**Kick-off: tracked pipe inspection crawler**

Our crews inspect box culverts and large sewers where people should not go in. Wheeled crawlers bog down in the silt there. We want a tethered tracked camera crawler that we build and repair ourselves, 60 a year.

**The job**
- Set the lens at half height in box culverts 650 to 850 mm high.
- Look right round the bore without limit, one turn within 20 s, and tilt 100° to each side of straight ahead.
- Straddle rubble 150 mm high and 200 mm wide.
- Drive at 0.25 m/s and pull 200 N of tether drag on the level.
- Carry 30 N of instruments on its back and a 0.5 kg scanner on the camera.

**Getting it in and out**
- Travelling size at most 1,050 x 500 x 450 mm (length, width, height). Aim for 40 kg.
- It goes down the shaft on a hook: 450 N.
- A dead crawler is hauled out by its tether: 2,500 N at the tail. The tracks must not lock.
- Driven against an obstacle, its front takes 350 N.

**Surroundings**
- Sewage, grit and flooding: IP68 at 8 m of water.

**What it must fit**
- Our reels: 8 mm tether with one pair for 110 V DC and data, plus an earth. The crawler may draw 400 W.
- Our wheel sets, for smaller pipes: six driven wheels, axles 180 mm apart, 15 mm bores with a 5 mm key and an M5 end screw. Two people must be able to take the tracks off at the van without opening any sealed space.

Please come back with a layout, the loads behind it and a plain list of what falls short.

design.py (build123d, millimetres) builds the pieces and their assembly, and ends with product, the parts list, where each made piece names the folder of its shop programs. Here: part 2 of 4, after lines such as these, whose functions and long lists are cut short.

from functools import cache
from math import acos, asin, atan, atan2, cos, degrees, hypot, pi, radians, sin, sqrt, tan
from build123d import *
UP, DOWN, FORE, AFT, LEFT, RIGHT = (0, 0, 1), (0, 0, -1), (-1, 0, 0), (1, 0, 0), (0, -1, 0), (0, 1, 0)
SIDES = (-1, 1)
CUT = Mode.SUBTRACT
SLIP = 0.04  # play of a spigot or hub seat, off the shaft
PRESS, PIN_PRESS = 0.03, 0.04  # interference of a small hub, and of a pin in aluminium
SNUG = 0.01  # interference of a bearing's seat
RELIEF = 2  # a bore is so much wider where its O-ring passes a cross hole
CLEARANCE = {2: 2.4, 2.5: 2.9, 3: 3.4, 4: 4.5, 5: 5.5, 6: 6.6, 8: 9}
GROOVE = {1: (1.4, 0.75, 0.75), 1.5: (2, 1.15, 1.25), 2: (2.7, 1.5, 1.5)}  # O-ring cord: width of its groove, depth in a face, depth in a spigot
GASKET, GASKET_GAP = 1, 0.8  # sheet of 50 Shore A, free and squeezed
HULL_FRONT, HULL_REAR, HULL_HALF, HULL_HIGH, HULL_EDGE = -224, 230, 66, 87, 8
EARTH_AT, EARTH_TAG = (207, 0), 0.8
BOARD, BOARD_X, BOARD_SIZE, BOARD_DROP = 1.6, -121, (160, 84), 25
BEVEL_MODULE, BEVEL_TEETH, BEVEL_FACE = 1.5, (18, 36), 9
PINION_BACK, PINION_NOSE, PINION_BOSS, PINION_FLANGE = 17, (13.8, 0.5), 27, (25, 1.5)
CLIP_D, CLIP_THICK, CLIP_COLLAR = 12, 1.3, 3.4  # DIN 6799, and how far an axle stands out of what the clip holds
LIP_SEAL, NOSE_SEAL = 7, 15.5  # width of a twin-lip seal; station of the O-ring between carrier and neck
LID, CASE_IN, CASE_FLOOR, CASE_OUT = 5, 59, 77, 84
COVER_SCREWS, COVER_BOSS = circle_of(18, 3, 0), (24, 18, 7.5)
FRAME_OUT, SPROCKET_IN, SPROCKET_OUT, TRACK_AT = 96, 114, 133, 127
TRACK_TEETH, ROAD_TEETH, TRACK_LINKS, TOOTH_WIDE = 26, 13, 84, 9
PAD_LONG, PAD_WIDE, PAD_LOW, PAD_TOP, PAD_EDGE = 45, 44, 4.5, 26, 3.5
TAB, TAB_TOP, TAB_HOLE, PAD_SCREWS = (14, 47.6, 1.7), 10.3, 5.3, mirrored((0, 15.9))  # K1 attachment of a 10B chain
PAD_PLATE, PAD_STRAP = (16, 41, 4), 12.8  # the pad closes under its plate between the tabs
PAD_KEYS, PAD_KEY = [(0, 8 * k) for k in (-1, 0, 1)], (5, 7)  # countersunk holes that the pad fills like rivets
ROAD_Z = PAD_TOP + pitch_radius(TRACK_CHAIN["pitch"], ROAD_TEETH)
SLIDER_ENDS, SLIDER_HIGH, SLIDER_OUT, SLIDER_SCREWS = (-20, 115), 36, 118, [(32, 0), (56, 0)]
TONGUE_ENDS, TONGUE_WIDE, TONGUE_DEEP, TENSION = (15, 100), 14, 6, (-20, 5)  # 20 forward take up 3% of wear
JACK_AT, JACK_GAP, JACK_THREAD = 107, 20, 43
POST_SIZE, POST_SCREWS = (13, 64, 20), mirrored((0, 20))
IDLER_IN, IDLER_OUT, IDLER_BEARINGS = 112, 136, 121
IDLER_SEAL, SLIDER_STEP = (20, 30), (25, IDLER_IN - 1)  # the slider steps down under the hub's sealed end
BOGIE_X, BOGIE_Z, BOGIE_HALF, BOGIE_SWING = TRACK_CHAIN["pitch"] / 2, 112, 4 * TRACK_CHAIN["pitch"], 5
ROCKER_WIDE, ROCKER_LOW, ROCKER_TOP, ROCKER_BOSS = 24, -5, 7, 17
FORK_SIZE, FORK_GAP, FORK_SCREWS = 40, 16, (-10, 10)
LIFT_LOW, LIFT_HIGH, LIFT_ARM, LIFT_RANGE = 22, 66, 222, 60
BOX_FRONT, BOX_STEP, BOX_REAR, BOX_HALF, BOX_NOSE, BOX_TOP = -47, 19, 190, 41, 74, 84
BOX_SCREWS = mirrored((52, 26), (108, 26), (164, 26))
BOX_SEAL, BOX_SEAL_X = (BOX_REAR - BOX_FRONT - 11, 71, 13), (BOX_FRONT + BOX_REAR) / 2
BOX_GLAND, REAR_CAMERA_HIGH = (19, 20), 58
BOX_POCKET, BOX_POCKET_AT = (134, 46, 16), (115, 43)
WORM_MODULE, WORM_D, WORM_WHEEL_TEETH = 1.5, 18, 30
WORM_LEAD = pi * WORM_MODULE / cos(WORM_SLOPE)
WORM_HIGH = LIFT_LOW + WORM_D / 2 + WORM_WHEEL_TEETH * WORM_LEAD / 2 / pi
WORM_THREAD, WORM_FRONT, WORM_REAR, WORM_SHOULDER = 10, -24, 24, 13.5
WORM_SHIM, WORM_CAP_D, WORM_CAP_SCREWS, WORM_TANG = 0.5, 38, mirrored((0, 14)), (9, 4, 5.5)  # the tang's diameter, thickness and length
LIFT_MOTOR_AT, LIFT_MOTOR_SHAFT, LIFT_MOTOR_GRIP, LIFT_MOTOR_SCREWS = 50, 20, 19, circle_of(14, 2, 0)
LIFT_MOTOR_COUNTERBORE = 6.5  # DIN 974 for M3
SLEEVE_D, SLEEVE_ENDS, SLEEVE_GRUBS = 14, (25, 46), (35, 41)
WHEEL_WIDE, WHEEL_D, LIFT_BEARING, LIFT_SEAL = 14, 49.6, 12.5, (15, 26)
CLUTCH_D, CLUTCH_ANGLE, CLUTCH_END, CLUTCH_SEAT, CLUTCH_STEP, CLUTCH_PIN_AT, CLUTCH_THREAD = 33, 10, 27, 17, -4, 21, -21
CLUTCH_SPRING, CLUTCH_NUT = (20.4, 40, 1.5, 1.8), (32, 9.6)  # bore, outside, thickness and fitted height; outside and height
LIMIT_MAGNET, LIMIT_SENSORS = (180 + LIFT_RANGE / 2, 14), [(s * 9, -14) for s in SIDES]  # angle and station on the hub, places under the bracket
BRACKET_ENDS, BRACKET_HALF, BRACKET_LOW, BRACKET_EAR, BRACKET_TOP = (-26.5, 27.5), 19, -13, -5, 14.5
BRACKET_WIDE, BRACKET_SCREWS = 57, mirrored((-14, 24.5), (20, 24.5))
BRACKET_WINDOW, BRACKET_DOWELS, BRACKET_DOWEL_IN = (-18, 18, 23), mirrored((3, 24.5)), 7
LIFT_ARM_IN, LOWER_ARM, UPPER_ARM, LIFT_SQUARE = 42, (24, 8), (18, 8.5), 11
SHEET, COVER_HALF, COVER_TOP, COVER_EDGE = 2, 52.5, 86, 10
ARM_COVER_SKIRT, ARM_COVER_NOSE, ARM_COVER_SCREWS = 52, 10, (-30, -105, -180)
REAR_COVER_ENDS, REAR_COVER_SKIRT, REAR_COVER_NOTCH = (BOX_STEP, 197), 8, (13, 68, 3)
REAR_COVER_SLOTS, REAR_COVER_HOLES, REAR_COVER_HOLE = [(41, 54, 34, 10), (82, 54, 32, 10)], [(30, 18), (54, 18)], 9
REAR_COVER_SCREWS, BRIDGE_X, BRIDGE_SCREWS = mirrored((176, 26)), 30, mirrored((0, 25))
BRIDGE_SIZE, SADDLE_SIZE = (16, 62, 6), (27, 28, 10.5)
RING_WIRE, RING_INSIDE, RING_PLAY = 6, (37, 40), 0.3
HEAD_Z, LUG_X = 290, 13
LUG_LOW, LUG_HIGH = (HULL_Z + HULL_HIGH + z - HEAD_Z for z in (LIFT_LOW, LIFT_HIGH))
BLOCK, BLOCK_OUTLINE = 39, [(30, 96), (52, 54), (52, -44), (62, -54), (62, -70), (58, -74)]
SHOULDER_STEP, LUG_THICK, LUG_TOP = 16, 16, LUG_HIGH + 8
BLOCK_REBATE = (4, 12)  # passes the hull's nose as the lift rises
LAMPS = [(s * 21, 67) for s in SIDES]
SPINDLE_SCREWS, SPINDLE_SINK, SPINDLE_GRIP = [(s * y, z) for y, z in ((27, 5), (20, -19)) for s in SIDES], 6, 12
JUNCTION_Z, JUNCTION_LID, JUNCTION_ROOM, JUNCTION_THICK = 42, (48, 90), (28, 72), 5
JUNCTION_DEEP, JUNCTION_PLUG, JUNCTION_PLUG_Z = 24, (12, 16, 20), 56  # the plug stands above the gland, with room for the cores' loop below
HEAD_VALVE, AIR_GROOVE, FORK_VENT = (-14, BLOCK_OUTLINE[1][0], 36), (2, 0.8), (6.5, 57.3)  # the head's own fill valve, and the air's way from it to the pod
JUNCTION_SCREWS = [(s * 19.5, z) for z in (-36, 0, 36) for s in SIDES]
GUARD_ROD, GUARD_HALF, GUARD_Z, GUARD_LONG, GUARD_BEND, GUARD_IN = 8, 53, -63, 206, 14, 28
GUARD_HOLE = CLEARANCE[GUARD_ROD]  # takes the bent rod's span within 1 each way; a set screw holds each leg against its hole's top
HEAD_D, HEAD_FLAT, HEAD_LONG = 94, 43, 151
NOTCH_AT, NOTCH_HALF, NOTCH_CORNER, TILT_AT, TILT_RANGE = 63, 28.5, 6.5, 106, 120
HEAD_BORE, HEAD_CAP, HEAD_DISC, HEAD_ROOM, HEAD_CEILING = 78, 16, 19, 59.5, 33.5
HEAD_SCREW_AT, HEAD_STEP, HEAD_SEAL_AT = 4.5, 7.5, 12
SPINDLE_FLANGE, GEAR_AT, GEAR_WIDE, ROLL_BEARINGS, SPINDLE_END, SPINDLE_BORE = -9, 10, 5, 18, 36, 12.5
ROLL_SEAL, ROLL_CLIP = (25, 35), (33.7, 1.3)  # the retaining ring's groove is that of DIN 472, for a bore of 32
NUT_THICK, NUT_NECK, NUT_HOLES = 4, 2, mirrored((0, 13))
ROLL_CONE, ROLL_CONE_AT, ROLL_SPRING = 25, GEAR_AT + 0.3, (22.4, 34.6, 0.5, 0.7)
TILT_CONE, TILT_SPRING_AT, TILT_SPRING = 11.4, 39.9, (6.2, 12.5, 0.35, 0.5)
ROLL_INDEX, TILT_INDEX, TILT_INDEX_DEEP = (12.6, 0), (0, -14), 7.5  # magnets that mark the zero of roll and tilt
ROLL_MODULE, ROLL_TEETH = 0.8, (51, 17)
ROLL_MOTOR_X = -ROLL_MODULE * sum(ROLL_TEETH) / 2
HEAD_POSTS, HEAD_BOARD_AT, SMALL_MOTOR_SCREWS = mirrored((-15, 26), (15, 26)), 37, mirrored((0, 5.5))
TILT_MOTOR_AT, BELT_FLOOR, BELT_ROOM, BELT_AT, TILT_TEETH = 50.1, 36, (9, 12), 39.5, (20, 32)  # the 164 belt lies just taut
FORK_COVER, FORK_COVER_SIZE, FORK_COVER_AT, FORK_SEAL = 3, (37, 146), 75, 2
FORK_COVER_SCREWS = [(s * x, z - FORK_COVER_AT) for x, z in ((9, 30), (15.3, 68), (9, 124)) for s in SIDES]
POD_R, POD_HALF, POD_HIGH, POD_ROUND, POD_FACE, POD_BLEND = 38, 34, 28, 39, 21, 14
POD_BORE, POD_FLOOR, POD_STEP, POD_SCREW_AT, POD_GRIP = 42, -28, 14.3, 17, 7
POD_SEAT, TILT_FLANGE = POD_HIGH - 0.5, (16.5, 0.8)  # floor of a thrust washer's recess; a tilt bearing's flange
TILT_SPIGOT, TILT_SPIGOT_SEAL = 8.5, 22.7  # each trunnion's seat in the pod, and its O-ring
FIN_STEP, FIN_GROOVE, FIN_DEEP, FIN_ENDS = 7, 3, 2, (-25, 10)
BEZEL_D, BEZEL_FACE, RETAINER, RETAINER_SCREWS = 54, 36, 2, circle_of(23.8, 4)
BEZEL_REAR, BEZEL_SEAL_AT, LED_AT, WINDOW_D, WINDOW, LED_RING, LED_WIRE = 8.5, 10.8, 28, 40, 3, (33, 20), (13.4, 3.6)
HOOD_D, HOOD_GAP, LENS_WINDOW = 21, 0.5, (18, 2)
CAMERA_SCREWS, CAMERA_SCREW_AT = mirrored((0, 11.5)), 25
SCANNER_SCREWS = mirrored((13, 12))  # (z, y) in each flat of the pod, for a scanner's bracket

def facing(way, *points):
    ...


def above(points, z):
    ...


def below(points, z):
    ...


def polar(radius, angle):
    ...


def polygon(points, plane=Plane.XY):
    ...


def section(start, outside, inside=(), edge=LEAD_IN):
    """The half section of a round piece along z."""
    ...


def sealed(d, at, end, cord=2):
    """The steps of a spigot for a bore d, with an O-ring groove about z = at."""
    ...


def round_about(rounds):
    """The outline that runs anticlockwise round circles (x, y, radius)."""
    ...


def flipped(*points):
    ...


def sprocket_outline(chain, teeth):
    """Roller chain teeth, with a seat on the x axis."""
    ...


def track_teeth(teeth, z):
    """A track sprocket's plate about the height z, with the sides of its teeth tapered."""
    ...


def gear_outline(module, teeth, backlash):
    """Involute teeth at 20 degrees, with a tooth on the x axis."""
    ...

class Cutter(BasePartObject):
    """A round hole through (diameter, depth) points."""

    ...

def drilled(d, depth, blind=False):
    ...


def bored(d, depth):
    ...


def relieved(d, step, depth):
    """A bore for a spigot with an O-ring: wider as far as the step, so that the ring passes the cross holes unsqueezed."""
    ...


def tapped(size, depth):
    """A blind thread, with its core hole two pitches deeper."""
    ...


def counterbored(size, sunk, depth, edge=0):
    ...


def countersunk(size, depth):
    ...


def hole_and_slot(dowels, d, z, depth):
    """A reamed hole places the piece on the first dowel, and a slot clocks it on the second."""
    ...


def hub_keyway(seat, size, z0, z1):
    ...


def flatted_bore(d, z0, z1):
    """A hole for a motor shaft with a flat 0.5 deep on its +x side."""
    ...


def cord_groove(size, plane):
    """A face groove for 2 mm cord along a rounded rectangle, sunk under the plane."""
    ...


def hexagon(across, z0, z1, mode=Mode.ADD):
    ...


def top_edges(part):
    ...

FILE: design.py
def make_drive_sprocket():
    with BuildPart() as sprocket:
        track_teeth(TRACK_TEETH, TRACK_AT)
        revolve(section(SPROCKET_IN, [(46, SPROCKET_OUT)]), Axis.Z)
        with Locations(*below([(0, 0)], SPROCKET_IN)):
            bored(20, SPROCKET_OUT - SPROCKET_IN)
        hub_keyway(20, 6, SPROCKET_IN, SPROCKET_OUT)
    return sprocket.part


def make_idler_sprocket():
    with BuildPart() as sprocket:
        track_teeth(TRACK_TEETH, TRACK_AT)
        revolve(section(IDLER_IN, [(46, IDLER_OUT)]), Axis.Z)
        with Locations((0, 0, IDLER_OUT)):
            bored(28 - SNUG, IDLER_OUT - IDLER_BEARINGS)
            drilled(23, IDLER_OUT - IDLER_IN)
        with Locations(*below([(0, 0)], IDLER_IN)):  # seat of the inboard seal
            bored(IDLER_SEAL[1], LIP_SEAL + 0.5)
        with Locations(*above(COVER_SCREWS, IDLER_OUT)):
            tapped(3, 7.5)
    return sprocket.part


def make_idler_axle():
    end = IDLER_OUT - 1.2
    with BuildPart() as axle:
        revolve(section(FRAME_OUT + 1, [(15 + PIN_PRESS, SLIDER_STEP[1]), (IDLER_SEAL[0], IDLER_BEARINGS - 1), (19, IDLER_BEARINGS), (15, end)]), Axis.Z)
        with Locations((0, 0, end)):
            tapped(5, 12)
    return axle.part


def make_tension_slider():
    with BuildPart() as slider:
        with BuildSketch(Plane.XY.offset(FRAME_OUT)):
            with Locations((sum(SLIDER_ENDS) / 2, 0)):
                RectangleRounded(SLIDER_ENDS[1] - SLIDER_ENDS[0], SLIDER_HIGH, 5)
        extrude(amount=SLIDER_OUT - FRAME_OUT)
        chamfer(top_edges(slider), 2)
        with Locations((SLIDER_STEP[0], 0, SLIDER_STEP[1])):
            Box(2 * SLIDER_STEP[0], SLIDER_HIGH, SLIDER_OUT - SLIDER_STEP[1], align=(Align.MAX, Align.CENTER, Align.MIN), mode=CUT)
        with BuildSketch(Plane.XY.offset(FRAME_OUT)):  # tongue
            with Locations((sum(TONGUE_ENDS) / 2, 0)):
                SlotOverall(TONGUE_ENDS[1] - TONGUE_ENDS[0], TONGUE_WIDE - 0.1)
        extrude(amount=-TONGUE_DEEP)
        with Locations((0, 0, SLIDER_STEP[1])):
            bored(15, SLIDER_STEP[1] - FRAME_OUT)
        with Locations(*below(SLIDER_SCREWS, FRAME_OUT - TONGUE_DEEP)):
            tapped(8, 19)
        with Locations(*facing(AFT, (SLIDER_ENDS[1], 0, JACK_AT))):
            tapped(8, JACK_THREAD)
    return slider.part


def make_tension_post():
    with BuildPart() as post:
        Box(*POST_SIZE, align=(Align.CENTER, Align.CENTER, Align.MIN))
        chamfer(top_edges(post), 1.5)
        with Locations(*below(POST_SCREWS, 0)):
            tapped(6, 14.5)
    return post.part


def make_bogie_pin():
    shoulder, end = TRACK_AT - ROCKER_WIDE / 2 - 1, TRACK_AT + ROCKER_WIDE / 2 + 1.2
    with BuildPart() as pin:
        revolve(section(CASE_OUT + 1, [(16 - SLIP, FRAME_OUT), (25, shoulder), (16 - 0.06, end)]), Axis.Z)
        with Locations(*below([(0, 0)], CASE_OUT + 1), *above([(0, 0)], end)):
            tapped(6, 14)
    return pin.part


def make_bogie_rocker():
    end, inner = BOGIE_HALF + FORK_SIZE / 2 - 1, BOGIE_HALF - FORK_SIZE / 2
    half = [(12, 0), (inner - 16, 0), (inner - 4, ROCKER_LOW), (end, ROCKER_LOW), (end, ROCKER_TOP - 3), (end - 3, ROCKER_TOP), (inner + 2, ROCKER_TOP), (10, ROCKER_BOSS + 1)]
    with BuildPart() as rocker:
        with BuildSketch() as outline:
            Polygon(*half, *[(-x, y) for x, y in half[::-1]], align=None)
            Circle(ROCKER_BOSS - 2)
            fillet([v for v in outline.vertices() if abs(v.X) < inner + 3 and v.Y > -1], 5.5)
        extrude(amount=ROCKER_WIDE / 2, both=True)
        with Locations((0, 0, ROCKER_WIDE / 2)):
            bored(18, ROCKER_WIDE)
        with Locations(*facing(RIGHT, *[(s * BOGIE_HALF + x, ROCKER_TOP, 0) for s in SIDES for x in FORK_SCREWS])):
            countersunk(5, ROCKER_TOP - ROCKER_LOW)
    return rocker.part


def make_bogie_fork():
    top, half, crown = BOGIE_Z + ROCKER_LOW - ROAD_Z, FORK_SIZE / 2, 8
    with BuildPart() as fork:
        with BuildSketch():
            Polygon((-half, top), (-half, -8), (8 - half, -16), (half - 8, -16), (half, -8), (half, top), align=None)
        extrude(amount=half, both=True)
        chamfer(fork.faces().sort_by(Axis.Y)[-1].edges(), 3)
        with BuildSketch(Plane.YZ):
            with Locations((top - crown, 0)):
                RectangleRounded(2 * top, FORK_GAP, 5.5, align=(Align.MAX, Align.CENTER))
        extrude(amount=half, both=True, mode=CUT)
        with Locations((0, 0, half)):
            bored(12 - PIN_PRESS, FORK_SIZE)
        with Locations(*facing(RIGHT, *[(x, top, 0) for x in FORK_SCREWS])):
            drilled(5, crown + 2)
    return fork.part


def make_road_sprocket():
    half = FORK_GAP / 2 - 0.2
    with BuildPart() as sprocket:
        track_teeth(ROAD_TEETH, 0)
        revolve(section(-half, [(28, half)]), Axis.Z)
        with Locations((0, 0, half)):
            bored(12.1, 2 * half)
    return sprocket.part


PAD_WINDOWS, PAD_WINDOW = [(s * 10.25, 19) for s in SIDES], (13, 6, 2)


def pad_window(x, z, s):
    """The room that one finger of a side core leaves in a pad."""
    with BuildPart() as finger:
        with BuildSketch(Plane((x, s * PAD_WIDE / 2, z), x_dir=AFT, z_dir=(0, -s, 0))):
            RectangleRounded(*PAD_WINDOW)
        extrude(amount=PAD_WIDE / 2 - 2.5, taper=1)
    return finger.part


def pad_blank():
    with BuildPart() as blank:
        with BuildSketch(Plane.XY.offset(PAD_LOW)):
            Rectangle(PAD_LONG, PAD_WIDE)
        extrude(amount=PAD_TOP - PAD_LOW, taper=3)
        chamfer(top_edges(blank), PAD_EDGE + 0.2)
    return blank.part


def pad_seat():
    """The room under a pad: the chain's way, the slots for its tabs and the room for the screws' tips"""
    way, tab = 7.8, TAB[0] / 2 + 0.2
    with BuildPart() as seat:
        for plane, half, top in ((Plane.YZ, 18.2, way), (Plane.XZ, tab, TAB_TOP)):
            flank = [(half + 0.2, PAD_LOW), (half, top)]
            extrude(polygon(flank + [(-y, z) for y, z in flank[::-1]], plane), PAD_LONG / 2, both=True)
        strap = [(PAD_STRAP / 2 - 0.2, way), (PAD_STRAP / 2, TAB_TOP)]
        extrude(polygon(strap + [(-y, z) for y, z in strap[::-1]], Plane.YZ), tab + 0.2, both=True, mode=CUT)
        with Locations(*above(PAD_SCREWS, TAB_TOP)):
            Cylinder(2.5, PAD_PLATE[2] + 1.2, align=(Align.CENTER, Align.CENTER, Align.MIN))
    return seat.part


def make_pad_plate():
    """Blasted, primed and moulded into the pad; it takes both screws."""
    with BuildPart() as plate:
        with Locations((0, 0, TAB_TOP)):
            Box(*PAD_PLATE, align=(Align.CENTER, Align.CENTER, Align.MIN))
        with Locations(*below(PAD_SCREWS, TAB_TOP)):
            drilled(5, PAD_PLATE[2])
        with Locations(*below(PAD_KEYS, TAB_TOP)):
            Cutter((PAD_KEY[1], 0), (PAD_KEY[0], (PAD_KEY[1] - PAD_KEY[0]) / 2), (PAD_KEY[0], PAD_PLATE[2]))
    return plate.part


def make_track_pad():
    blank, rooms = pad_blank(), [pad_seat(), make_pad_plate(), *[pad_window(x, z, s) for x, z in PAD_WINDOWS for s in SIDES]]
    with BuildPart() as pad:
        add(blank)
        add(rooms, mode=CUT)
    return pad.part


# ---------------------------------------------------------------- lift

def make_lift_gearbox():
    with BuildPart() as box:
        extrude(polygon([(BOX_FRONT, 0), (BOX_REAR, 0), (BOX_REAR, BOX_TOP), (BOX_STEP, BOX_TOP), (BOX_STEP, BOX_NOSE), (BOX_FRONT, BOX_NOSE)], Plane.XZ), BOX_HALF, both=True)
        chamfer(top_edges(box).filter_by(Axis.X), 2)
        rooms = [(-36, 40, 29, WORM_HIGH + BRACKET_EAR), (-36, 50, 20, WORM_HIGH + BRACKET_TOP + 1), (25, 174, 20, BOX_NOSE)]
        for x0, x1, half, deep in rooms:
            with BuildSketch():
                with Locations(((x0 + x1) / 2, 0)):
                    RectangleRounded(x1 - x0, 2 * half, 8.5)
            extrude(amount=deep, mode=CUT)
        cord_groove(BOX_SEAL, Plane((BOX_SEAL_X, 0, 0), x_dir=AFT, z_dir=DOWN))
        for s in SIDES:
            with Locations(*facing((0, s, 0), (0, s * BOX_HALF, LIFT_LOW))):
                bored(LIFT_SEAL[1], LIP_SEAL + 0.2)
                drilled(24 - SNUG, BOX_HALF)  # one bore through both walls; the bearings stop on the shaft's shoulder and on the clutch's hub
            with Locations(*facing((0, s, 0), (0, s * BOX_HALF, LIFT_HIGH))):
                tapped(6, 12)
            with BuildSketch(Plane((BOX_POCKET_AT[0], s * BOX_HALF, BOX_POCKET_AT[1]), x_dir=AFT, z_dir=(0, s, 0))):  # saves weight under the cover
                RectangleRounded(*BOX_POCKET[:2], 8.5)
            extrude(amount=-BOX_POCKET[2], mode=CUT)
        with Locations(*below(BOX_SCREWS, 0)):
            tapped(5, 13)
        with Locations(*below(BRACKET_SCREWS, WORM_HIGH + BRACKET_EAR)):
            tapped(4, 9.5)
        with Locations(*below(BRACKET_DOWELS, WORM_HIGH + BRACKET_EAR)):
            drilled(5 - PRESS, BRACKET_DOWEL_IN + 1, blind=True)
        with Locations(*above(REAR_COVER_SCREWS + [(BRIDGE_X + x, y) for x, y in BRIDGE_SCREWS], BOX_TOP)):
            tapped(5, 12)
        with Locations(*facing(FORE, (BOX_FRONT, *BOX_GLAND))):  # M12 x 1.5
            drilled(12, 14)
        with Locations(*facing(AFT, (BOX_REAR, 0, REAR_CAMERA_HIGH))):  # M20 x 1.5
            drilled(20, 17)
    return box.part


def make_worm_bracket():
    x0, x1 = BRACKET_ENDS
    with BuildPart() as bracket:
        with BuildSketch(Plane.XY.offset(BRACKET_LOW)):
            with Locations(((x0 + x1) / 2, 0)):
                Rectangle(x1 - x0, 2 * BRACKET_HALF)
        extrude(amount=BRACKET_TOP - BRACKET_LOW)
        with BuildSketch(Plane.XY.offset(BRACKET_LOW)):
            with Locations(((x0 + x1) / 2, 0)):
                Rectangle(x1 - x0, BRACKET_WIDE)
        extrude(amount=BRACKET_EAR - BRACKET_LOW)
        chamfer(bracket.edges().filter_by(Axis.Z).filter_by(lambda e: abs(e.center().Y) > BRACKET_HALF + 1), 3)
        with Locations(*facing(AFT, (x1, 0, 0))):
            bored(22 - SNUG, x1 - WORM_FRONT)
            drilled(16, x1 - x0)
        with BuildSketch(Plane.XY.offset(BRACKET_LOW)):  # window for the wheel
            with Locations((sum(BRACKET_WINDOW[:2]) / 2, 0)):
                RectangleRounded(BRACKET_WINDOW[1] - BRACKET_WINDOW[0], BRACKET_WINDOW[2], 3.5)
        extrude(amount=8, mode=CUT)
        with Locations(*facing(AFT, *[(x1, y, z) for z, y in WORM_CAP_SCREWS])):
            drilled(CLEARANCE[3], x1 - x0)
        with Locations(*below(BRACKET_SCREWS, BRACKET_LOW)):
            drilled(CLEARANCE[4], BRACKET_EAR - BRACKET_LOW)
        hole_and_slot(BRACKET_DOWELS, 5, BRACKET_EAR, BRACKET_EAR - BRACKET_LOW)
    return bracket.part


WORM_ROOT, WORM_TIP = WORM_D / 2 - 1.25 * WORM_MODULE, WORM_D / 2 + WORM_MODULE
WORM_GAP = WORM_LEAD / 2 + 0.15 - 2.5 * WORM_MODULE * tan(radians(20))  # width at the root
WORM_END = WORM_REAR + WORM_TANG[2]
WORM_RUN_OUT = WORM_THREAD + WORM_TIP - WORM_SHOULDER / 2  # both ends are chamfered to below the root, so the thread runs out blunt
WORM_STEPS = [(10 + SNUG, WORM_FRONT + 6), (WORM_SHOULDER, -WORM_RUN_OUT), (WORM_SHOULDER, 2 * WORM_TIP, -WORM_THREAD), (2 * WORM_TIP, WORM_THREAD),
              (2 * WORM_TIP, WORM_SHOULDER, WORM_RUN_OUT), (WORM_SHOULDER, WORM_REAR - 6), (10 + SNUG, WORM_REAR), (WORM_TANG[0], WORM_END)]


def make_lift_worm():
    """Right-handed, with a gap on the +x side at z = 0."""
    top = WORM_GAP / 2 + (WORM_TIP + 0.3 - WORM_ROOT) * tan(radians(20))
    gap = polygon([(WORM_ROOT, -WORM_GAP / 2), (WORM_TIP + 0.3, -top), (WORM_TIP + 0.3, top), (WORM_ROOT, WORM_GAP / 2)], Plane.XZ)
    turn = Solid.sweep(gap, Wire([Edge.make_helix(WORM_LEAD, WORM_LEAD, WORM_D / 2)]), is_frenet=True)
    with BuildPart() as worm:
        revolve(section(WORM_FRONT, WORM_STEPS), Axis.Z)
        for k in range(-3, 3):
            add(Pos(0, 0, k * WORM_LEAD) * turn, mode=CUT)
        with BuildSketch(Plane.XY.offset(WORM_END)):
            Circle(WORM_TANG[0])
            Rectangle(WORM_TANG[1], 2 * WORM_TANG[0], mode=CUT)
        extrude(amount=0.5 - WORM_TANG[2], mode=CUT)
    return worm.part


def make_worm_cap():
    """Its spigot bears on the shims behind the rear bearing's outer ring, and its back takes the gearhead's pilot."""
    start, face = WORM_REAR + WORM_SHIM, BRACKET_ENDS[1]
    with BuildPart() as cap:
        revolve(section(start, [(22 - SLIP, face), (WORM_CAP_D, LIFT_MOTOR_AT)], [(16, LIFT_MOTOR_AT - 2.5), (22, LIFT_MOTOR_AT)], edge=0.3), Axis.Z)
        with Locations(*below(WORM_CAP_SCREWS, face)):
            tapped(3, 7.5)
        with Locations(*below(LIFT_MOTOR_SCREWS, start)):  # the counterbores run on through the spigot's edge
            drilled(LIFT_MOTOR_COUNTERBORE, LIFT_MOTOR_AT - start - LIFT_MOTOR_GRIP)
            drilled(CLEARANCE[3], LIFT_MOTOR_AT - start)
    return cap.part


def make_worm_sleeve():
    """Set on the gearhead's shaft with the floor of its slot flush with that shaft's end."""
    start, end = SLEEVE_ENDS
    with BuildPart() as sleeve:
        revolve(section(start, [(SLEEVE_D, end)], [(6, end)], edge=0.3), Axis.Z)
        with BuildSketch(Plane.XY.offset(start)):
            Rectangle(WORM_TANG[1] + 0.1, 2 * SLEEVE_D)
        extrude(amount=LIFT_MOTOR_AT - LIFT_MOTOR_SHAFT - start, mode=CUT)
        with Locations(*facing(AFT, *[(SLEEVE_D / 2, 0, z) for z in SLEEVE_GRUBS])):
            drilled(4, SLEEVE_D / 2)
    return sleeve.part


def magnet_place():
    out = polar(1, LIMIT_MAGNET[0])
    return Plane(out * (CLUTCH_D / 2) + (0, 0, LIMIT_MAGNET[1]), z_dir=out).location


def cone_end(d, long):
    """The small end of a clutch's cone."""
    return d - 2 * long * tan(radians(CLUTCH_ANGLE))


def make_clutch_hub():
    """Pinned to the lift shaft; M20 x 1 for the nut that sets the slip."""
    start, cone = LIFT_BEARING - BOX_HALF, 1 - WHEEL_WIDE / 2
    outside = [(18, CLUTCH_THREAD), (20, cone - 2), (18.5, cone), (cone_end(CLUTCH_D, WHEEL_WIDE - 1), CLUTCH_D, WHEEL_WIDE / 2), (CLUTCH_D, CLUTCH_END)]
    with BuildPart() as hub:
        revolve(section(start, outside, [(15.2, CLUTCH_STEP), (CLUTCH_SEAT, CLUTCH_END)], edge=0.3), Axis.Z)
        with Locations(*facing(AFT, (CLUTCH_D / 2, 0, CLUTCH_PIN_AT))):
            drilled(6, CLUTCH_D)
        with Locations(magnet_place()):
            drilled(4.1, 3.1)
    return hub.part


LIFT_SHAFT_END = LIFT_ARM_IN + LOWER_ARM[1] - 0.2
LIFT_SHAFT_STEPS = [(15 + SNUG, CLUTCH_STEP + 0.5), (CLUTCH_SEAT - SLIP, BOX_HALF - LIFT_BEARING), (15 + SNUG, LIFT_SHAFT_END)]


def make_lift_shaft():
    end = LIFT_SHAFT_END
    with BuildPart() as shaft:
        revolve(section(-end, LIFT_SHAFT_STEPS), Axis.Z)
        for s in SIDES:
            with BuildSketch(Plane.XY.offset(s * LIFT_ARM_IN)):
                Circle(10)
                Rectangle(LIFT_SQUARE - SLIP, LIFT_SQUARE - SLIP, mode=CUT)
            extrude(amount=s * LOWER_ARM[1], mode=CUT)
        with Locations(*facing(AFT, (CLUTCH_SEAT / 2, 0, CLUTCH_PIN_AT))):
            drilled(6, CLUTCH_SEAT)
        with Locations(*below([(0, 0)], -end), *above([(0, 0)], end)):
            tapped(6, 13)
    return shaft.part


def make_lower_arm():
    high, thick = LOWER_ARM
    with BuildPart() as arm:
        with BuildSketch():
            with Locations((-LIFT_ARM / 2, 0)):
                SlotCenterToCenter(LIFT_ARM, high)
            Rectangle(LIFT_SQUARE, LIFT_SQUARE, mode=CUT)
            with Locations((-LIFT_ARM, 0)):
                Circle(5, mode=CUT)
        extrude(amount=thick / 2, both=True)
    return arm.part


def make_upper_arm():
    high, thick = UPPER_ARM
    with BuildPart() as arm:
        with BuildSketch():
            with Locations((-LIFT_ARM / 2, 0)):
                SlotCenterToCenter(LIFT_ARM, high)
            with Locations((0, 0), (-LIFT_ARM, 0)):
                Circle(5, mode=CUT)
            with Locations(*[(x, 0) for x in ARM_COVER_SCREWS]):
                Circle(1.5, mode=CUT)
        extrude(amount=thick / 2, both=True)
    return arm.part


def cover_section(x, skirt):
    """The covers' channel, with two bends of 45 degrees along each edge."""
    lines = []
    for inset in (0, SHEET):
        y, z, edge = COVER_HALF - inset, COVER_TOP - inset, COVER_EDGE - inset * (1 - tan(pi / 8))
        half = [(y, skirt), (y, z - edge), (y - edge, z)]
        face = polygon(half + [(-u, v) for u, v in half[::-1]])
        lines.append(face.fillet_2d(2 * SHEET - inset, [v for v in face.vertices() if v.Y > skirt + 1]))
    return Plane.YZ.offset(x) * lines[0].cut(lines[1])


def make_arm_cover():
    front, ear = -LIFT_ARM - ARM_COVER_NOSE, UPPER_ARM[0] / 2
    with BuildPart() as cover:
        extrude(cover_section(front, ARM_COVER_SKIRT), ear - front, dir=AFT)
        extrude(polygon([(0, LIFT_HIGH + ear - 2), (ear, LIFT_HIGH + ear - 2), (ear, COVER_TOP), (0, COVER_TOP)], Plane.XZ), COVER_HALF, both=True, mode=CUT)
        with BuildSketch(Plane.XZ):
            with Locations((0, LIFT_HIGH), (-LIFT_ARM, LIFT_HIGH)):
                Circle(4.25)
            with Locations(*[(x, LIFT_HIGH) for x in ARM_COVER_SCREWS]):
                Circle(CLEARANCE[3] / 2)
        extrude(amount=COVER_HALF, both=True, mode=CUT)
    return cover.part


def make_rear_cover():
    x0, x1 = REAR_COVER_ENDS
    with BuildPart() as cover:
        extrude(cover_section(x0, REAR_COVER_SKIRT), x1 - x0, dir=AFT)
        with BuildSketch(Plane.XZ):
            for x, z, long, high in REAR_COVER_SLOTS:
                with Locations((x, z)):
                    SlotOverall(long, high)
            with Locations(*REAR_COVER_HOLES):
                Circle(REAR_COVER_HOLE / 2)
        extrude(amount=COVER_HALF, both=True, mode=CUT)
        with BuildSketch(Plane((x1, 0, COVER_TOP))):  # the top ends short of the skirts
            RectangleRounded(2 * REAR_COVER_NOTCH[0], *REAR_COVER_NOTCH[1:])
        extrude(amount=-SHEET, mode=CUT)
        with Locations(*above(REAR_COVER_SCREWS + [(BRIDGE_X + x, y) for x, y in BRIDGE_SCREWS], COVER_TOP)):
            drilled(CLEARANCE[5], SHEET)
    return cover.part


def make_lifting_bridge():
    """Holds the folding ring close to the centre of gravity. Raised, the ring opens 40 wide and 32 high for the lowering hook."""
    wide, _, high = BRIDGE_SIZE
    with BuildPart() as bridge:
        with Locations((-wide / 2, 0)):
            Box(*SADDLE_SIZE, align=(Align.MIN, Align.CENTER, Align.MIN))
        chamfer(top_edges(bridge), 1.5)
        Box(*BRIDGE_SIZE, align=(Align.CENTER, Align.CENTER, Align.MIN))
        with Locations((wide / 2, 0)):
            Box(RING_WIRE + 2 * RING_PLAY, SADDLE_SIZE[1], RING_WIRE + RING_PLAY, align=(Align.MIN, Align.CENTER, Align.MIN), mode=CUT)
        with Locations(*above(BRIDGE_SCREWS, high)):
            drilled(CLEARANCE[5], high)
    return bridge.part


def make_head_carrier():
    with BuildPart() as carrier:
        with BuildSketch(Plane.YZ) as outline:
            Polygon(*BLOCK_OUTLINE[::-1], *[(-y, z) for y, z in BLOCK_OUTLINE], align=None)
            fillet([v for v in outline.vertices() if abs(v.Y - BLOCK_OUTLINE[2][1]) < 0.1], 8.5)
        extrude(amount=-BLOCK)
        chamfer(carrier.faces().sort_by(Axis.X)[0].edges(), 3)
        with Locations((0, 0, BLOCK_OUTLINE[-1][1])):
            Box(BLOCK_REBATE[0], 2 * HULL_HALF, BLOCK_REBATE[1], align=(Align.MAX, Align.CENTER, Align.MIN), mode=CUT)
        for s in SIDES:
            lug = [(0, LUG_LOW - 11), (LUG_X + 11, LUG_LOW - 11), (LUG_X + 11, LUG_TOP), (0, LUG_TOP)]
            extrude(polygon(lug, Plane.XZ.offset(-s * BOX_HALF)), LUG_THICK, dir=(0, -s, 0))
            with BuildSketch(Plane.YZ):  # step in the shoulder, over the lug
                with Locations((s * BOX_HALF, LUG_TOP + LUG_THICK)):
                    RectangleRounded(2 * LUG_THICK, 2 * LUG_THICK, 8.5)
            extrude(amount=-SHOULDER_STEP, mode=CUT)
            with Locations(*facing((0, s, 0), *[(LUG_X, s * BOX_HALF, z) for z in (LUG_LOW, LUG_HIGH)])):
                drilled(6, LUG_THICK)
        with Locations(*facing(FORE, (-BLOCK, 0, 0))):
            bored(70, SPINDLE_SINK)
        with Locations(*facing(FORE, (SPINDLE_SINK - BLOCK, 0, 0))):
            bored(30, 27)
        with BuildSketch(Plane.YZ):  # junction room
            with Locations((0, JUNCTION_Z)):
                RectangleRounded(*JUNCTION_ROOM, 6.5)
        extrude(amount=-JUNCTION_DEEP, mode=CUT)
        with Locations(*facing(RIGHT, HEAD_VALVE)):  # fill valve and its passage
            tapped(8, 10)
            drilled(3, HEAD_VALVE[1])
        with Locations(*facing(FORE, *[(-BLOCK, y, z) for y, z in LAMPS])):  # M24 x 1.5
            Cutter((24, 0), (24, 12), (22.5, 12), (22.5, 22))
        with Locations(*facing(AFT, *[(0, y, z) for y, z in SPINDLE_SCREWS])):
            counterbored(4, BLOCK - SPINDLE_SINK - SPINDLE_GRIP, BLOCK - SPINDLE_SINK)
        with Locations(*facing(AFT, *[(0, y, JUNCTION_Z + z) for y, z in JUNCTION_SCREWS])):
            tapped(3, 7.5)
        with Locations(*facing(FORE, *[(-BLOCK, s * GUARD_HALF, GUARD_Z - (GUARD_HOLE - GUARD_ROD) / 2) for s in SIDES])):
            drilled(GUARD_HOLE, GUARD_IN + 1, blind=True)
        with Locations(*below([(-BLOCK / 2, s * GUARD_HALF) for s in SIDES], BLOCK_OUTLINE[-1][1])):
            drilled(4, GUARD_Z - BLOCK_OUTLINE[-1][1])
    return carrier.part


def make_junction_lid():
    with BuildPart() as lid:
        with BuildSketch():
            RectangleRounded(*JUNCTION_LID, 5)
            with Locations(*JUNCTION_SCREWS):
                Circle(CLEARANCE[3] / 2, mode=CUT)
            with Locations((0, LUG_LOW - JUNCTION_Z)):  # M12 x 1.5
                Circle(6, mode=CUT)
        extrude(amount=JUNCTION_THICK)
    return lid.part

def make_junction_gasket():
    with BuildPart() as gasket:
        with BuildSketch():
            RectangleRounded(*JUNCTION_LID, 5)
            RectangleRounded(*JUNCTION_ROOM, 6.5, mode=CUT)
            with Locations(*JUNCTION_SCREWS):
                Circle(CLEARANCE[3] / 2, mode=CUT)
        extrude(amount=GASKET)
    return gasket.part


def make_head_guard():
    with BuildPart() as guard:
        with BuildLine() as path:
            FilletPolyline((0, -GUARD_HALF), (-GUARD_LONG, -GUARD_HALF), (-GUARD_LONG, GUARD_HALF), (0, GUARD_HALF), radius=GUARD_BEND)
        with BuildSketch(Plane((0, -GUARD_HALF, 0), z_dir=FORE)):
            Circle(GUARD_ROD / 2)
        sweep(path=path.line)
    return guard.part


# ---------------------------------------------------------------- head

SPINDLE_LAND = (ROLL_SEAL[0], -1, GEAR_AT - ROLL_SPRING[3])


def make_roll_spindle():
    """The groove along its bore is kept free of glue: it lets air past the slip ring."""
    start, seat_end, (land, flange, spring) = SPINDLE_FLANGE - 11, ROLL_BEARINGS + 12, SPINDLE_LAND
    with BuildPart() as spindle:
        outside = [*sealed(30, SPINDLE_FLANGE - 6, SPINDLE_FLANGE), (69.6, flange), (land, spring), (ROLL_SPRING[0] - 0.2, ROLL_CONE_AT), (20 + PRESS, ROLL_BEARINGS),
                   (20, seat_end), (18.5, seat_end + 2), (20, SPINDLE_END)]
        revolve(section(start, outside, [(SPINDLE_BORE, SPINDLE_END)]), Axis.Z)
        with BuildSketch(Plane.XY.offset(start)):
            Rectangle(SPINDLE_BORE / 2 + AIR_GROOVE[1], AIR_GROOVE[0], align=(Align.MIN, Align.CENTER))
        extrude(amount=SPINDLE_END - start, mode=CUT)
        with Locations(*above(SPINDLE_SCREWS, flange)):
            drilled(4, flange - SPINDLE_FLANGE)
    return spindle.part


def make_spindle_nut():
    """M20 x 1, for a pin spanner; it preloads the roll bearings by their inner rings, and its neck passes their retaining ring."""
    with BuildPart() as nut:
        revolve(section(0, [(23.6, NUT_NECK), (30, NUT_THICK)], [(20, NUT_THICK)], edge=0), Axis.Z)
        with Locations(*above(NUT_HOLES, NUT_THICK)):
            drilled(2, NUT_THICK)
        with Locations((*ROLL_INDEX, NUT_THICK)):
            drilled(3.1, 1.1)
    return nut.part


def make_roll_cone():
    """Pressed on the spindle as far as its shoulder, which sets the disc spring; the bearings' inner rings stand on it."""
    top = GEAR_AT + GEAR_WIDE
    with BuildPart() as cone:
        revolve(section(ROLL_CONE_AT, [(cone_end(ROLL_CONE, top - ROLL_CONE_AT), ROLL_CONE, top), (23.5, ROLL_BEARINGS)], [(20, ROLL_BEARINGS)], edge=0.3), Axis.Z)
    return cone.part


def make_roll_gear():
    with BuildPart() as gear:
        extrude(Pos(0, 0, GEAR_AT) * gear_outline(ROLL_MODULE, ROLL_TEETH[0], 0.05), GEAR_WIDE, dir=UP)
        with Locations((0, 0, GEAR_AT + GEAR_WIDE)):
            Cutter((ROLL_CONE, 0), (cone_end(ROLL_CONE, GEAR_WIDE), GEAR_WIDE))
    return gear.part


def make_roll_pinion():
    with BuildPart() as pinion:
        extrude(gear_outline(ROLL_MODULE, ROLL_TEETH[1], 0.05), GEAR_WIDE, dir=UP)
        flatted_bore(3, 0, GEAR_WIDE)
    return pinion.part


def make_head_cap():
    with BuildPart() as cap:
        revolve(section(0, [(HEAD_BORE + RELIEF - SLIP, HEAD_STEP - 0.3), *sealed(HEAD_BORE, HEAD_SEAL_AT, HEAD_CAP)], [(ROLL_SEAL[0] + 1, 1.5), (ROLL_SEAL[1], GEAR_AT - 1), (45, HEAD_CAP)]), Axis.Z)
        with Locations((ROLL_MOTOR_X, 0, HEAD_CAP)):  # room for the pinion
            drilled(17, HEAD_CAP - GEAR_AT + 1)
        with Locations(*above(HEAD_POSTS, HEAD_CAP)):
            tapped(2.5, 6)
        with Locations(*[at for s in SIDES for at in facing((s, 0, 0), (s * (HEAD_BORE + RELIEF) / 2, 0, HEAD_SCREW_AT))]):
            tapped(3, 7.5)
    return cap.part


def make_roll_hub():
    """Holds the roll bearings' outer rings between its shoulder and a retaining ring."""
    clip = ROLL_BEARINGS + 14
    end = clip + 3.5
    with BuildPart() as hub:
        inside = [(28, ROLL_BEARINGS), (32 - SNUG, clip), (ROLL_CLIP[0], clip + ROLL_CLIP[1]), (32 - SNUG, end)]
        revolve(section(HEAD_CAP, [(HEAD_BORE - 0.1, HEAD_DISC), (37, end)], inside), Axis.Z)
        with Locations((ROLL_MOTOR_X, 0, HEAD_DISC)):
            drilled(6, HEAD_DISC - HEAD_CAP)
        with Locations(*below([(ROLL_MOTOR_X + x, y) for x, y in SMALL_MOTOR_SCREWS], HEAD_CAP)):
            countersunk(2, HEAD_DISC - HEAD_CAP)
        with Locations(*above(HEAD_POSTS, HEAD_DISC)):
            drilled(CLEARANCE[2.5], HEAD_DISC - HEAD_CAP)
    return hub.part


def make_head_board():
    with BuildPart() as board:
        with BuildSketch() as outline:
            Circle(35.5)
            Rectangle(80, 2 * HEAD_CEILING - 3, mode=Mode.INTERSECT)
            with Locations((ROLL_MOTOR_X - 10, 0)):
                SlotCenterToCenter(20, 20, mode=CUT)
            Circle(7, mode=CUT)
            with Locations(*HEAD_POSTS):
                Circle(1.35, mode=CUT)
        extrude(amount=BOARD)
    return board.part


def fork_recess(grown=0):
    """The outline of the belt room, with x along the head."""
    return round_about([(z, 0, r + grown) for z, r in zip((TILT_MOTOR_AT, TILT_AT), BELT_ROOM)])


def make_head_fork():
    wide, deep, _ = GROOVE[1.5]
    recess, groove = fork_recess(), fork_recess(FORK_SEAL + wide / 2).cut(fork_recess(FORK_SEAL - wide / 2))
    with BuildPart() as fork:
        revolve(section(0, [(HEAD_D, HEAD_LONG)]), Axis.Z)
        with Locations(*below([(0, 0)], 0)):
            relieved(HEAD_BORE, HEAD_STEP, HEAD_DISC)
        with BuildSketch(Plane.XZ) as plan:  # flats above and below, and rounded arm tips
            Polygon((-50, -1), (50, -1), (50, NOTCH_AT), (38, TILT_AT), (38, HEAD_LONG), (-38, HEAD_LONG), (-38, TILT_AT), (-50, NOTCH_AT), align=None)
            fillet(plan.vertices().group_by(Axis.Y)[-1], 22)
        extrude(amount=HEAD_FLAT, both=True, mode=Mode.INTERSECT)
        with BuildSketch(Plane.YZ):
            with Locations((0, NOTCH_AT)):
                RectangleRounded(2 * NOTCH_HALF, HEAD_LONG, NOTCH_CORNER, align=(Align.CENTER, Align.MIN))
        extrude(amount=HEAD_D, both=True, mode=CUT)
        with BuildSketch(Plane.XY.offset(HEAD_DISC)) as room:  # motor room
            Circle(37)
            Rectangle(HEAD_D, 2 * HEAD_CEILING, mode=Mode.INTERSECT)
            fillet([v for v in room.vertices() if abs(v.Y) > 1], 6.5)
        extrude(amount=HEAD_ROOM - HEAD_DISC, mode=CUT)
        for s in SIDES:  # belt room above, cable way below
            flat = Plane((0, s * HEAD_FLAT, 0), x_dir=UP, z_dir=(0, s, 0))
            extrude(flat * recess, HEAD_FLAT - BELT_FLOOR, dir=(0, -s, 0), mode=CUT)
            extrude(flat * groove, deep, dir=(0, -s, 0), mode=CUT)
            with Locations(*facing((0, s, 0), (0, s * BELT_FLOOR, TILT_AT))):
                drilled(TILT_FLANGE[0] + 0.5, TILT_FLANGE[1])
            with Locations(*facing((0, s, 0), (0, s * (BELT_FLOOR - TILT_FLANGE[1]), TILT_AT))):
                Cutter((15.6, 0), (15 - SNUG, 0.305), (15 - SNUG, BELT_FLOOR - NOTCH_HALF))
            with Locations(*facing((0, s, 0), (0, s * BELT_FLOOR, TILT_MOTOR_AT))):
                drilled(6, 5)
            with Locations(*facing((0, s, 0), *[(x, s * HEAD_FLAT, FORK_COVER_AT + z) for x, z in FORK_COVER_SCREWS])):
                tapped(2.5, 6)
            with Locations(*facing((s, 0, 0), (s * HEAD_D / 2, 0, HEAD_SCREW_AT))):
                counterbored(3, 3.5, 10)
        with Locations(*facing(RIGHT, *[(x, BELT_FLOOR, TILT_MOTOR_AT + z) for x, z in SMALL_MOTOR_SCREWS])):
            countersunk(2, 5)
        with Locations(*facing(RIGHT, (FORK_VENT[0], BELT_FLOOR, FORK_VENT[1]))):  # lets the fill into the belt room
            drilled(CLEARANCE[2], 5)
    return fork.part


def make_fork_cover():
    with BuildPart() as cover:
        with BuildSketch():
            RectangleRounded(*FORK_COVER_SIZE, 6)
            with Locations(*FORK_COVER_SCREWS):
                Circle(CLEARANCE[2.5] / 2, mode=CUT)
        extrude(amount=FORK_COVER)
    return cover.part


def make_camera_pod():
    with BuildPart() as pod:
        with BuildSketch(Plane.XZ):
            Circle(POD_R)
            with Locations((0, POD_FACE)):
                Rectangle(2 * POD_HALF, 2 * POD_R, align=(Align.CENTER, Align.MAX), mode=Mode.INTERSECT)
        extrude(amount=POD_HIGH, both=True)
        Cylinder(POD_ROUND, 2 * POD_R + 2, mode=Mode.INTERSECT)
        with BuildSketch(Plane.YZ):  # blends from the flats into the back
            RectangleRounded(2 * POD_HIGH, 2 * POD_R + 1, POD_BLEND)
        extrude(amount=POD_R, both=True, mode=Mode.INTERSECT)
        with Locations((0, 0, POD_FACE)):
            relieved(POD_BORE, POD_FACE - POD_STEP, POD_FACE - POD_FLOOR)
        with Locations((*TILT_INDEX, POD_FLOOR)):
            drilled(6.1, TILT_INDEX_DEEP)
        for s in SIDES:
            with BuildSketch(Plane((s * POD_HALF, 0, sum(FIN_ENDS) / 2), x_dir=UP, z_dir=(s, 0, 0))):  # cooling grooves
                with GridLocations(0, FIN_STEP, 1, 5):
                    SlotOverall(FIN_ENDS[1] - FIN_ENDS[0], FIN_GROOVE)
            extrude(amount=-FIN_DEEP, mode=CUT)
            with Locations(*facing((s, 0, 0), (s * POD_HALF, 0, POD_SCREW_AT))):
                counterbored(3, POD_HALF - (POD_BORE + RELIEF) / 2 - POD_GRIP, POD_HALF - 10)
            with Locations(*facing((s, 0, 0), *[(s * POD_HALF, y, z) for z, y in SCANNER_SCREWS])):
                tapped(3, 6.5)
            with Locations(*facing((0, s, 0), (0, s * POD_HIGH, 0))):
                drilled(18.2, POD_HIGH - POD_SEAT)
            with Locations(*facing((0, s, 0), (0, s * POD_SEAT, 0))):
                Cutter((TILT_SPIGOT + 0.6, 0), (TILT_SPIGOT, 0.3), (TILT_SPIGOT, POD_SEAT))
    return pod.part


TRUNNION_SPIGOT = [*sealed(TILT_SPIGOT, TILT_SPIGOT_SEAL, POD_SEAT, 1)[:2], (TILT_SPIGOT + PRESS, POD_SEAT)]  # the O-ring goes in ahead of the press fit
TILT_CONE_AT, TILT_SCREW_AT = BELT_AT - 3, TILT_SPRING_AT + TILT_SPRING[3]


def make_drive_trunnion():
    """It slides in its bearing. The screw in its end seats there, which sets the clutch's spring; that thread also draws it out of the pod."""
    top = TILT_SPRING_AT - 0.3
    with BuildPart() as trunnion:
        outside = [*TRUNNION_SPIGOT, (10 - SNUG, TILT_CONE_AT), (TILT_CONE, cone_end(TILT_CONE, top - TILT_CONE_AT), top), (TILT_SPRING[0] - 0.2, TILT_SCREW_AT)]
        revolve(section(POD_BORE / 2, outside, edge=0.2), Axis.Z)
        with Locations((0, 0, TILT_SCREW_AT)):
            tapped(4, 7.5)
    return trunnion.part


def make_cable_trunnion():
    with BuildPart() as trunnion:
        revolve(section(POD_BORE / 2, [*TRUNNION_SPIGOT, (10 - SNUG, BELT_FLOOR)], [(5, BELT_FLOOR)], edge=0.2), Axis.Z)
    return trunnion.part


BEZEL_BORE = [(16.5, LED_AT), (LED_RING[0] + 0.5, BEZEL_FACE - WINDOW - 0.1), (WINDOW_D + 1, BEZEL_FACE)]


def make_lens_bezel():
    ledge, (wide, deep, _) = BEZEL_BORE[1][1], GROOVE[1.5]
    with BuildPart() as bezel:
        outside = [*sealed(POD_BORE, BEZEL_SEAL_AT, POD_STEP + 0.3, 1.5), (POD_BORE + RELIEF - SLIP, POD_FACE), (BEZEL_D, BEZEL_FACE)]
        revolve(section(BEZEL_REAR, outside, BEZEL_BORE, edge=0.3), Axis.Z)
        with BuildSketch(Plane.XY.offset(ledge)):  # seat of the window's O-ring
            Circle(18.75 + wide / 2)
            Circle(18.75 - wide / 2, mode=CUT)
        extrude(amount=0.1 - deep, mode=CUT)
        with Locations(*above(RETAINER_SCREWS, BEZEL_FACE)):
            tapped(2, 5)
        with Locations(*above(CAMERA_SCREWS, LED_AT)):
            counterbored(2, LED_AT - CAMERA_SCREW_AT, LED_AT - BEZEL_REAR)
        with Locations((*LED_WIRE, LED_AT)):
            drilled(3, LED_AT - BEZEL_REAR)
        with Locations(*[at for s in SIDES for at in facing((s, 0, 0), (s * (POD_BORE + RELIEF) / 2, 0, POD_SCREW_AT))]):
            tapped(3, 6.5)
    return bezel.part


def make_lens_hood():
    """Bonded in the lamps' window, it carries the lens's own and keeps their light from it. Its collar bears on that window.
    Its foot ends in the LED ring's bore, clear of the bezel, so that the glass is held only between its O-ring and the retainer."""
    glass = BEZEL_FACE - WINDOW
    with BuildPart() as hood:
        outside = [(LED_RING[1] - 0.5, glass - 1), (HOOD_D + 1.5, glass), (HOOD_D - 0.1, BEZEL_FACE)]
        revolve(section(LED_AT + HOOD_GAP, outside, [(BEZEL_BORE[0][0], BEZEL_FACE - LENS_WINDOW[1]), (LENS_WINDOW[0] + 0.1, BEZEL_FACE)], edge=0.2), Axis.Z)
    return hood.part


def make_window_retainer():
    with BuildPart() as retainer:
        revolve(section(0, [(BEZEL_D, RETAINER)], [(WINDOW_D - 4, RETAINER)], edge=0), Axis.Z)
        with Locations(*above(RETAINER_SCREWS, RETAINER)):
            countersunk(2, RETAINER)
    return retainer.part


def make_led_ring():
    with BuildPart() as board:
        with BuildSketch():
            Circle(LED_RING[0] / 2)
            Circle(LED_RING[1] / 2, mode=CUT)
        extrude(amount=BOARD)
    return board.part


# ---------------------------------------------------------------- bought parts

BEARINGS = {6003: (17, 35, 10), 6004: (20, 42, 12), 6700: (10, 15, 4), 6802: (15, 24, 5), 6900: (10, 22, 6), 6902: (15, 28, 7), 7900: (10, 22, 6), 71804: (20, 32, 7)}
FLANGES = {6700: TILT_FLANGE, 6900: PINION_FLANGE}
CAP_HEADS = {2: 3.8, 3: 5.5, 4: 7, 5: 8.5, 6: 10, 8: 13}


@cache
def round_part(start, outside, inside=(), edge=0):
    with BuildPart() as part:
        revolve(section(start, outside, inside, edge), Axis.Z)
    return part.part


def ring(bore, outside, wide):
    return round_part(0, ((outside, wide),), ((bore, wide),))


def bearing_ring(number, outer):  # balls and shields go with the outer ring
    bore, outside, wide = BEARINGS[number]
    middle = bore + 0.32 * (outside - bore)
    if outer and number in FLANGES:
        return round_part(0, ((outside, wide - FLANGES[number][1]), (FLANGES[number][0], wide)), ((middle + 0.6, wide),))
    return ring(middle + 0.6, outside, wide) if outer else ring(bore, middle, wide)


def flanged_bush(bore, outside, long, flange):
    return round_part(0.1, ((flange, 1), (outside, long + 1)), ((bore + 0.05, long + 1),))


def dowel(d, long):
    return round_part(0, ((d, long),), edge=d / 10)


@cache
def screw(name):
    standard, size = name.split()
    d, long = (float(v) for v in size[1:].split("x"))
    heads = {
        "ISO4762": [(d, 0), (CAP_HEADS.get(d), d)],
        "ISO7380": [(d, 0), (1.85 * d, 0.1 * d), (1.85 * d, 1.5 * d, 0.35 * d), (1.5 * d, 0.8 * d, 0.55 * d)],
        "ISO10642": [(d, -0.62 * d), (d, 2.24 * d, 0)],
        "ISO4026": [(d, 0)], "ISO4017": [(d, 0)]}
    with BuildPart() as part:
        revolve(section(-long, heads[standard], edge=0.1 * d), Axis.Z)
        top = heads[standard][-1][-1]
        if standard == "ISO4017":
            hexagon(13, 0, 5.3)
        else:
            hexagon(d * (0.8 if standard == "ISO4762" else 0.5), top - 0.4 * d, top, CUT)
    return part.part


def e_clip():
    """It opens toward +x."""
    with BuildPart() as clip:
        with BuildSketch():
            Circle(23 / 2)
            Circle(CLIP_D / 2, mode=CUT)
            Rectangle(CLIP_D, 0.85 * CLIP_D, align=(Align.MIN, Align.CENTER), mode=CUT)
        extrude(amount=CLIP_THICK)
    return clip.part


def dog_screw():
    with BuildPart() as part:
        revolve(section(0, [(5.5, 4.3), (8, 40)]), Axis.Z)
        hexagon(4, 36, 40, CUT)
    return part.part


def grease_plug():
    with BuildPart() as part:
        revolve(section(-8, [(8, 0), (12, 2.5)]), Axis.Z)
        hexagon(4, -1.5, 2.5, CUT)
    return part.part


def hex_nut(high):
    """M8."""
    with BuildPart() as nut:
        hexagon(13, 0, high)
        revolve(section(0, [(13, 15.1, 0.8), (15.1, high - 0.8), (15.1, 13, high)], [(8, high)], edge=0), Axis.Z, mode=Mode.INTERSECT)
    return nut.part


def shaft_nut():
    d, high = CLUTCH_NUT
    with BuildPart() as nut:
        revolve(section(0, [(d, 6), (d - 5, high)], [(20, high)], edge=0.3), Axis.Z)
        with PolarLocations(d / 2, 4):
            Box(4, 4, 2 * high, mode=CUT)
    return nut.part


def disc_spring(bore, outside, thick, high):
    """As fitted, with its rim on z = 0."""
    r0, r1, land = bore / 2, outside / 2, min(1, 2 * thick)
    with BuildPart() as spring:
        revolve(polygon([(r1 - land, 0), (r1, 0), (r1, thick), (r0 + land, high), (r0, high), (r0, high - thick)], Plane.XZ), Axis.Z)
    return spring.part


def worm_wheel():
    """A throated wheel with a tooth on the x axis: each gap is the room that the worm's thread sweeps, with its backlash."""
    centres, half, tip = WORM_HIGH - LIFT_LOW, WHEEL_WIDE / 2, WORM_TIP + WORM_MODULE / 4

    def flanks(radius, z):
        reach, angles = acos((centres - sqrt(tip**2 - z**2)) / radius), []
        for turn in (reach * k / 20 for k in range(-20, 21)):
            y = centres - radius * cos(turn)
            thread = WORM_LEAD / 4 + 0.05 - (hypot(y, z) - WORM_D / 2) * tan(radians(20))
            middle = WORM_LEAD * atan2(z, y) / 2 / pi - radius * sin(turn)
            angles += [degrees(turn + (middle + s * thread) / (centres - WORM_D / 2)) for s in SIDES]
        return [polar(radius, angle) + (0, 0, z) for angle in (min(angles), max(angles))]

    def gap(z):
        root = centres - sqrt(tip**2 - z**2) + 0.02
        a, b = zip(*[flanks(root + (WHEEL_D / 2 + 0.5 - root) * t, z) for t in (0, 0.5, 1)])
        return Wire([Edge.make_three_point_arc(*a), Edge.make_line(a[2], b[2]), Edge.make_three_point_arc(*b[::-1]), Edge.make_line(b[0], a[0])])

    space = Solid.make_loft([gap((half + 0.2) * k / 3) for k in range(-3, 4)])
    with BuildPart() as wheel:
        revolve(section(-half, [(WHEEL_D, half)], [(cone_end(CLUTCH_D, WHEEL_WIDE), CLUTCH_D, half)], edge=0), Axis.Z)
        Torus(centres, WORM_D / 2 - WORM_MODULE, mode=CUT)
        with PolarLocations(0, WORM_WHEEL_TEETH, 180 / WORM_WHEEL_TEETH):
            add(space, mode=CUT)
    return wheel.part


def lifting_ring():
    """A D-ring with its straight bar on the y axis."""
    long, half = RING_INSIDE[0] + RING_WIRE, (RING_INSIDE[1] + RING_WIRE) / 2
    corners = [(6, half - 6, 6), (6, 6 - half, 6), (long - 20, 20 - half, 20), (long - 20, half - 20, 20)]
    return cord_ring(round_about(corners), RING_WIRE)


def shoulder_screw(long):
    with BuildPart() as part:
        revolve(section(-9.5, [(6, 0), (7.97, long), (13, long + 5.5)], edge=0.3), Axis.Z)
        hexagon(4, long + 2.5, long + 5.5, CUT)
    return part.part


def standoff(size, long, stud):
    with BuildPart() as part:
        revolve(section(-stud, [(size, 0)], edge=0.2), Axis.Z)
        hexagon(1.8 * size, 0, long)
        with Locations((0, 0, long)):
            drilled(size, 7)
    return part.part


def parallel_key(size, long):
    with BuildPart() as key:
        with BuildSketch():
            SlotOverall(long, size)
        extrude(amount=size)
    return key.part


def o_ring(bore, cord):
    with BuildPart() as part:
        Torus((bore + cord) / 2, cord / 2)
    return part.part


def glide_seal(shaft, housing, wide, cord=1.78, squeeze=0.35):
    """A PTFE ring under an O-ring, as it is before the housing squeezes it."""
    cord_at = housing / 2 + squeeze - cord / 2
    with BuildPart() as seal:
        with BuildSketch(Plane.XZ):
            with Locations((shaft / 2, wide / 2)):
                Rectangle(1.1, wide - 0.2, align=(Align.MIN, Align.CENTER))
            with Locations((cord_at, wide / 2)):
                Circle(cord / 2)
        revolve(axis=Axis.Z)
    return seal.part


def cord_ring(outline, cord):
    """An O-ring as it lies in a groove that isn't round."""
    path = outline.wire()
    with BuildPart() as part:
        with BuildSketch(Plane(path @ 0, z_dir=path % 0)):
            Circle(cord / 2)
        sweep(path=path)
    return part.part


def cable_gland():  # its O-ring and its rubber insert aren't drawn
    with BuildPart() as gland:
        revolve(section(-8, [(12, 5.5), (16.7, 17), (16.7, 12, 22)], edge=0), Axis.Z)
        hexagon(15, 0, 3.5)
        with Locations((0, 0, 22)):
            drilled(6.5, 30)
    return gland.part


def lifting_eye():
    with BuildPart() as eye:
        revolve(section(-12, [(6, 0), (14, 5)], edge=0), Axis.Z)
        with BuildSketch(Plane.YZ):
            for radius, mode in ((8, Mode.ADD), (3, CUT)):
                add(round_about([(0, 11, radius), (15, 28, radius), (-15, 28, radius)]), mode=mode)
        extrude(amount=2.5, both=True)
    return eye.part


def earth_tag():
    with BuildPart() as tag:
        extrude(round_about([(0, 0, 4), (-7, 0, 2)]), EARTH_TAG, dir=UP)
        with Locations(Pos(-10, 0, 2.1) * Rot(0, 90, 0)):
            Cylinder(2, 8)
        with Locations((0, 0, EARTH_TAG)):
            drilled(4.3, EARTH_TAG)
    return tag.part


def chain_sprocket(chain, teeth, wide, bore, hub):
    """A stock sprocket with a one-sided hub and a 5 mm keyway, from its face at z = 0."""
    with BuildPart() as sprocket:
        extrude(sprocket_outline(chain, teeth), wide, dir=UP)
        revolve(section(0, hub, edge=0), Axis.Z)
        with Locations((0, 0, hub[-1][-1])):
            drilled(bore, hub[-1][-1])
        hub_keyway(bore, 5, 0, hub[-1][-1])
    return sprocket.part


def roller_chain(chain, pins, tabs=()):
    """Rollers between two rows of link plates."""  # all links are one solid
    ways = [(b - a).normalized() for a, b in zip(pins, pins[1:] + pins[:1])]
    lines = []
    for s in SIDES:
        bulge = [(u + v).normalized().rotate(Axis.Z, s * 90) for u, v in zip(ways[-1:] + ways, ways)]
        waist = [(a + b) / 2 + u.rotate(Axis.Z, s * 90) * (0.38 * chain["plate"]) for a, b, u in zip(pins, pins[1:] + pins[:1], ways)]
        lines.append(Wire([Edge.make_three_point_arc(waist[k - 1], pin + bulge[k] * (chain["plate"] / 2), waist[k]) for k, pin in enumerate(pins)]))
    with BuildPart() as part:
        for s in SIDES:
            extrude(Pos(0, 0, s * chain["inner"] / 2) * Face(lines[0], lines[1:]), (chain["outer"] - chain["inner"]) / 2, dir=(0, 0, s))
        with Locations(*pins):
            Cylinder(chain["roller"] / 2, chain["inner"] + 1)
        if tabs:
            with Locations(*pins):
                Cylinder(chain["roller"] / 4, chain["outer"] + 2.6)
            (long, wide, thick), plate = TAB, chain["outer"] / 2
            angle = [(plate - thick, 0), (plate, 0), (plate, TAB_TOP - thick), (wide / 2, TAB_TOP - thick), (wide / 2, TAB_TOP), (plate - thick, TAB_TOP)]
            extrude([at * polygon([(s * y, z) for y, z in angle], Plane.YZ) for at in tabs for s in SIDES], long / 2, both=True)
            with Locations(*[at * hole for at in tabs for hole in above(PAD_SCREWS, TAB_TOP)]):
                drilled(TAB_HOLE, thick)
    return part.part


def bevel_gear(teeth, mate, bore, hub, z0, z1):
    """A straight bevel gear with its apex at the origin and a tooth toward +x."""
    cone, m = atan(teeth / mate), BEVEL_MODULE
    reach, base = m * hypot(teeth, mate) / 2, asin(sin(cone) * cos(radians(20)))
    toe = 1 - BEVEL_FACE / reach

    def heel(up):
        return Vector(reach * sin(cone) + up * cos(cone), reach * cos(cone) - up * sin(cone))

    def involute(angle):
        return acos(cos(angle) / cos(base)) / sin(base) - acos(tan(base) / tan(angle)) if angle > base else 0

    angles = [cone + atan(up * m / reach) for up in (-1.25, -0.9, -0.5, 0, 0.5, 1.15)]
    flank = [polar(tan(a), degrees((0.5 * pi - 0.15) / teeth + involute(cone) - involute(a))) for a in angles]
    gap = flank + [p.rotate(Axis.Z, 360 / teeth) for p in flipped(*flank)[::-1]]
    space = Solid.make_loft([Wire.make_polygon([(p.X * z, p.Y * z, z) for p in gap]) for z in (0.5 * heel(0).Y, 1.25 * heel(0).Y)], ruled=True)
    face = heel(-2 * m) * toe
    boss = [(bore / 2, z0), (hub / 2, z0), (hub / 2, face.Y)] if z0 else [(bore / 2, face.Y)]
    nose, long = PINION_NOSE  # touches only the bearing's inner ring
    back = [(hub / 2, z1)] if z0 else [(hub / 2, z1 - long), (nose / 2, z1 - long), (nose / 2, z1)]
    blank = [*boss, face, heel(m) * toe, heel(m), heel(-2.5 * m), (hub / 2, heel(-2.5 * m).Y), *back, (bore / 2, z1)]
    with BuildPart() as gear:
        revolve(polygon([tuple(p) for p in blank], Plane.XZ), Axis.Z)
        with PolarLocations(0, teeth):
            add(space, mode=CUT)
        if z0:
            hub_keyway(bore, 5, z0, z1)
        else:
            hub_keyway(bore, 3, face.Y, z1)
    return gear.part
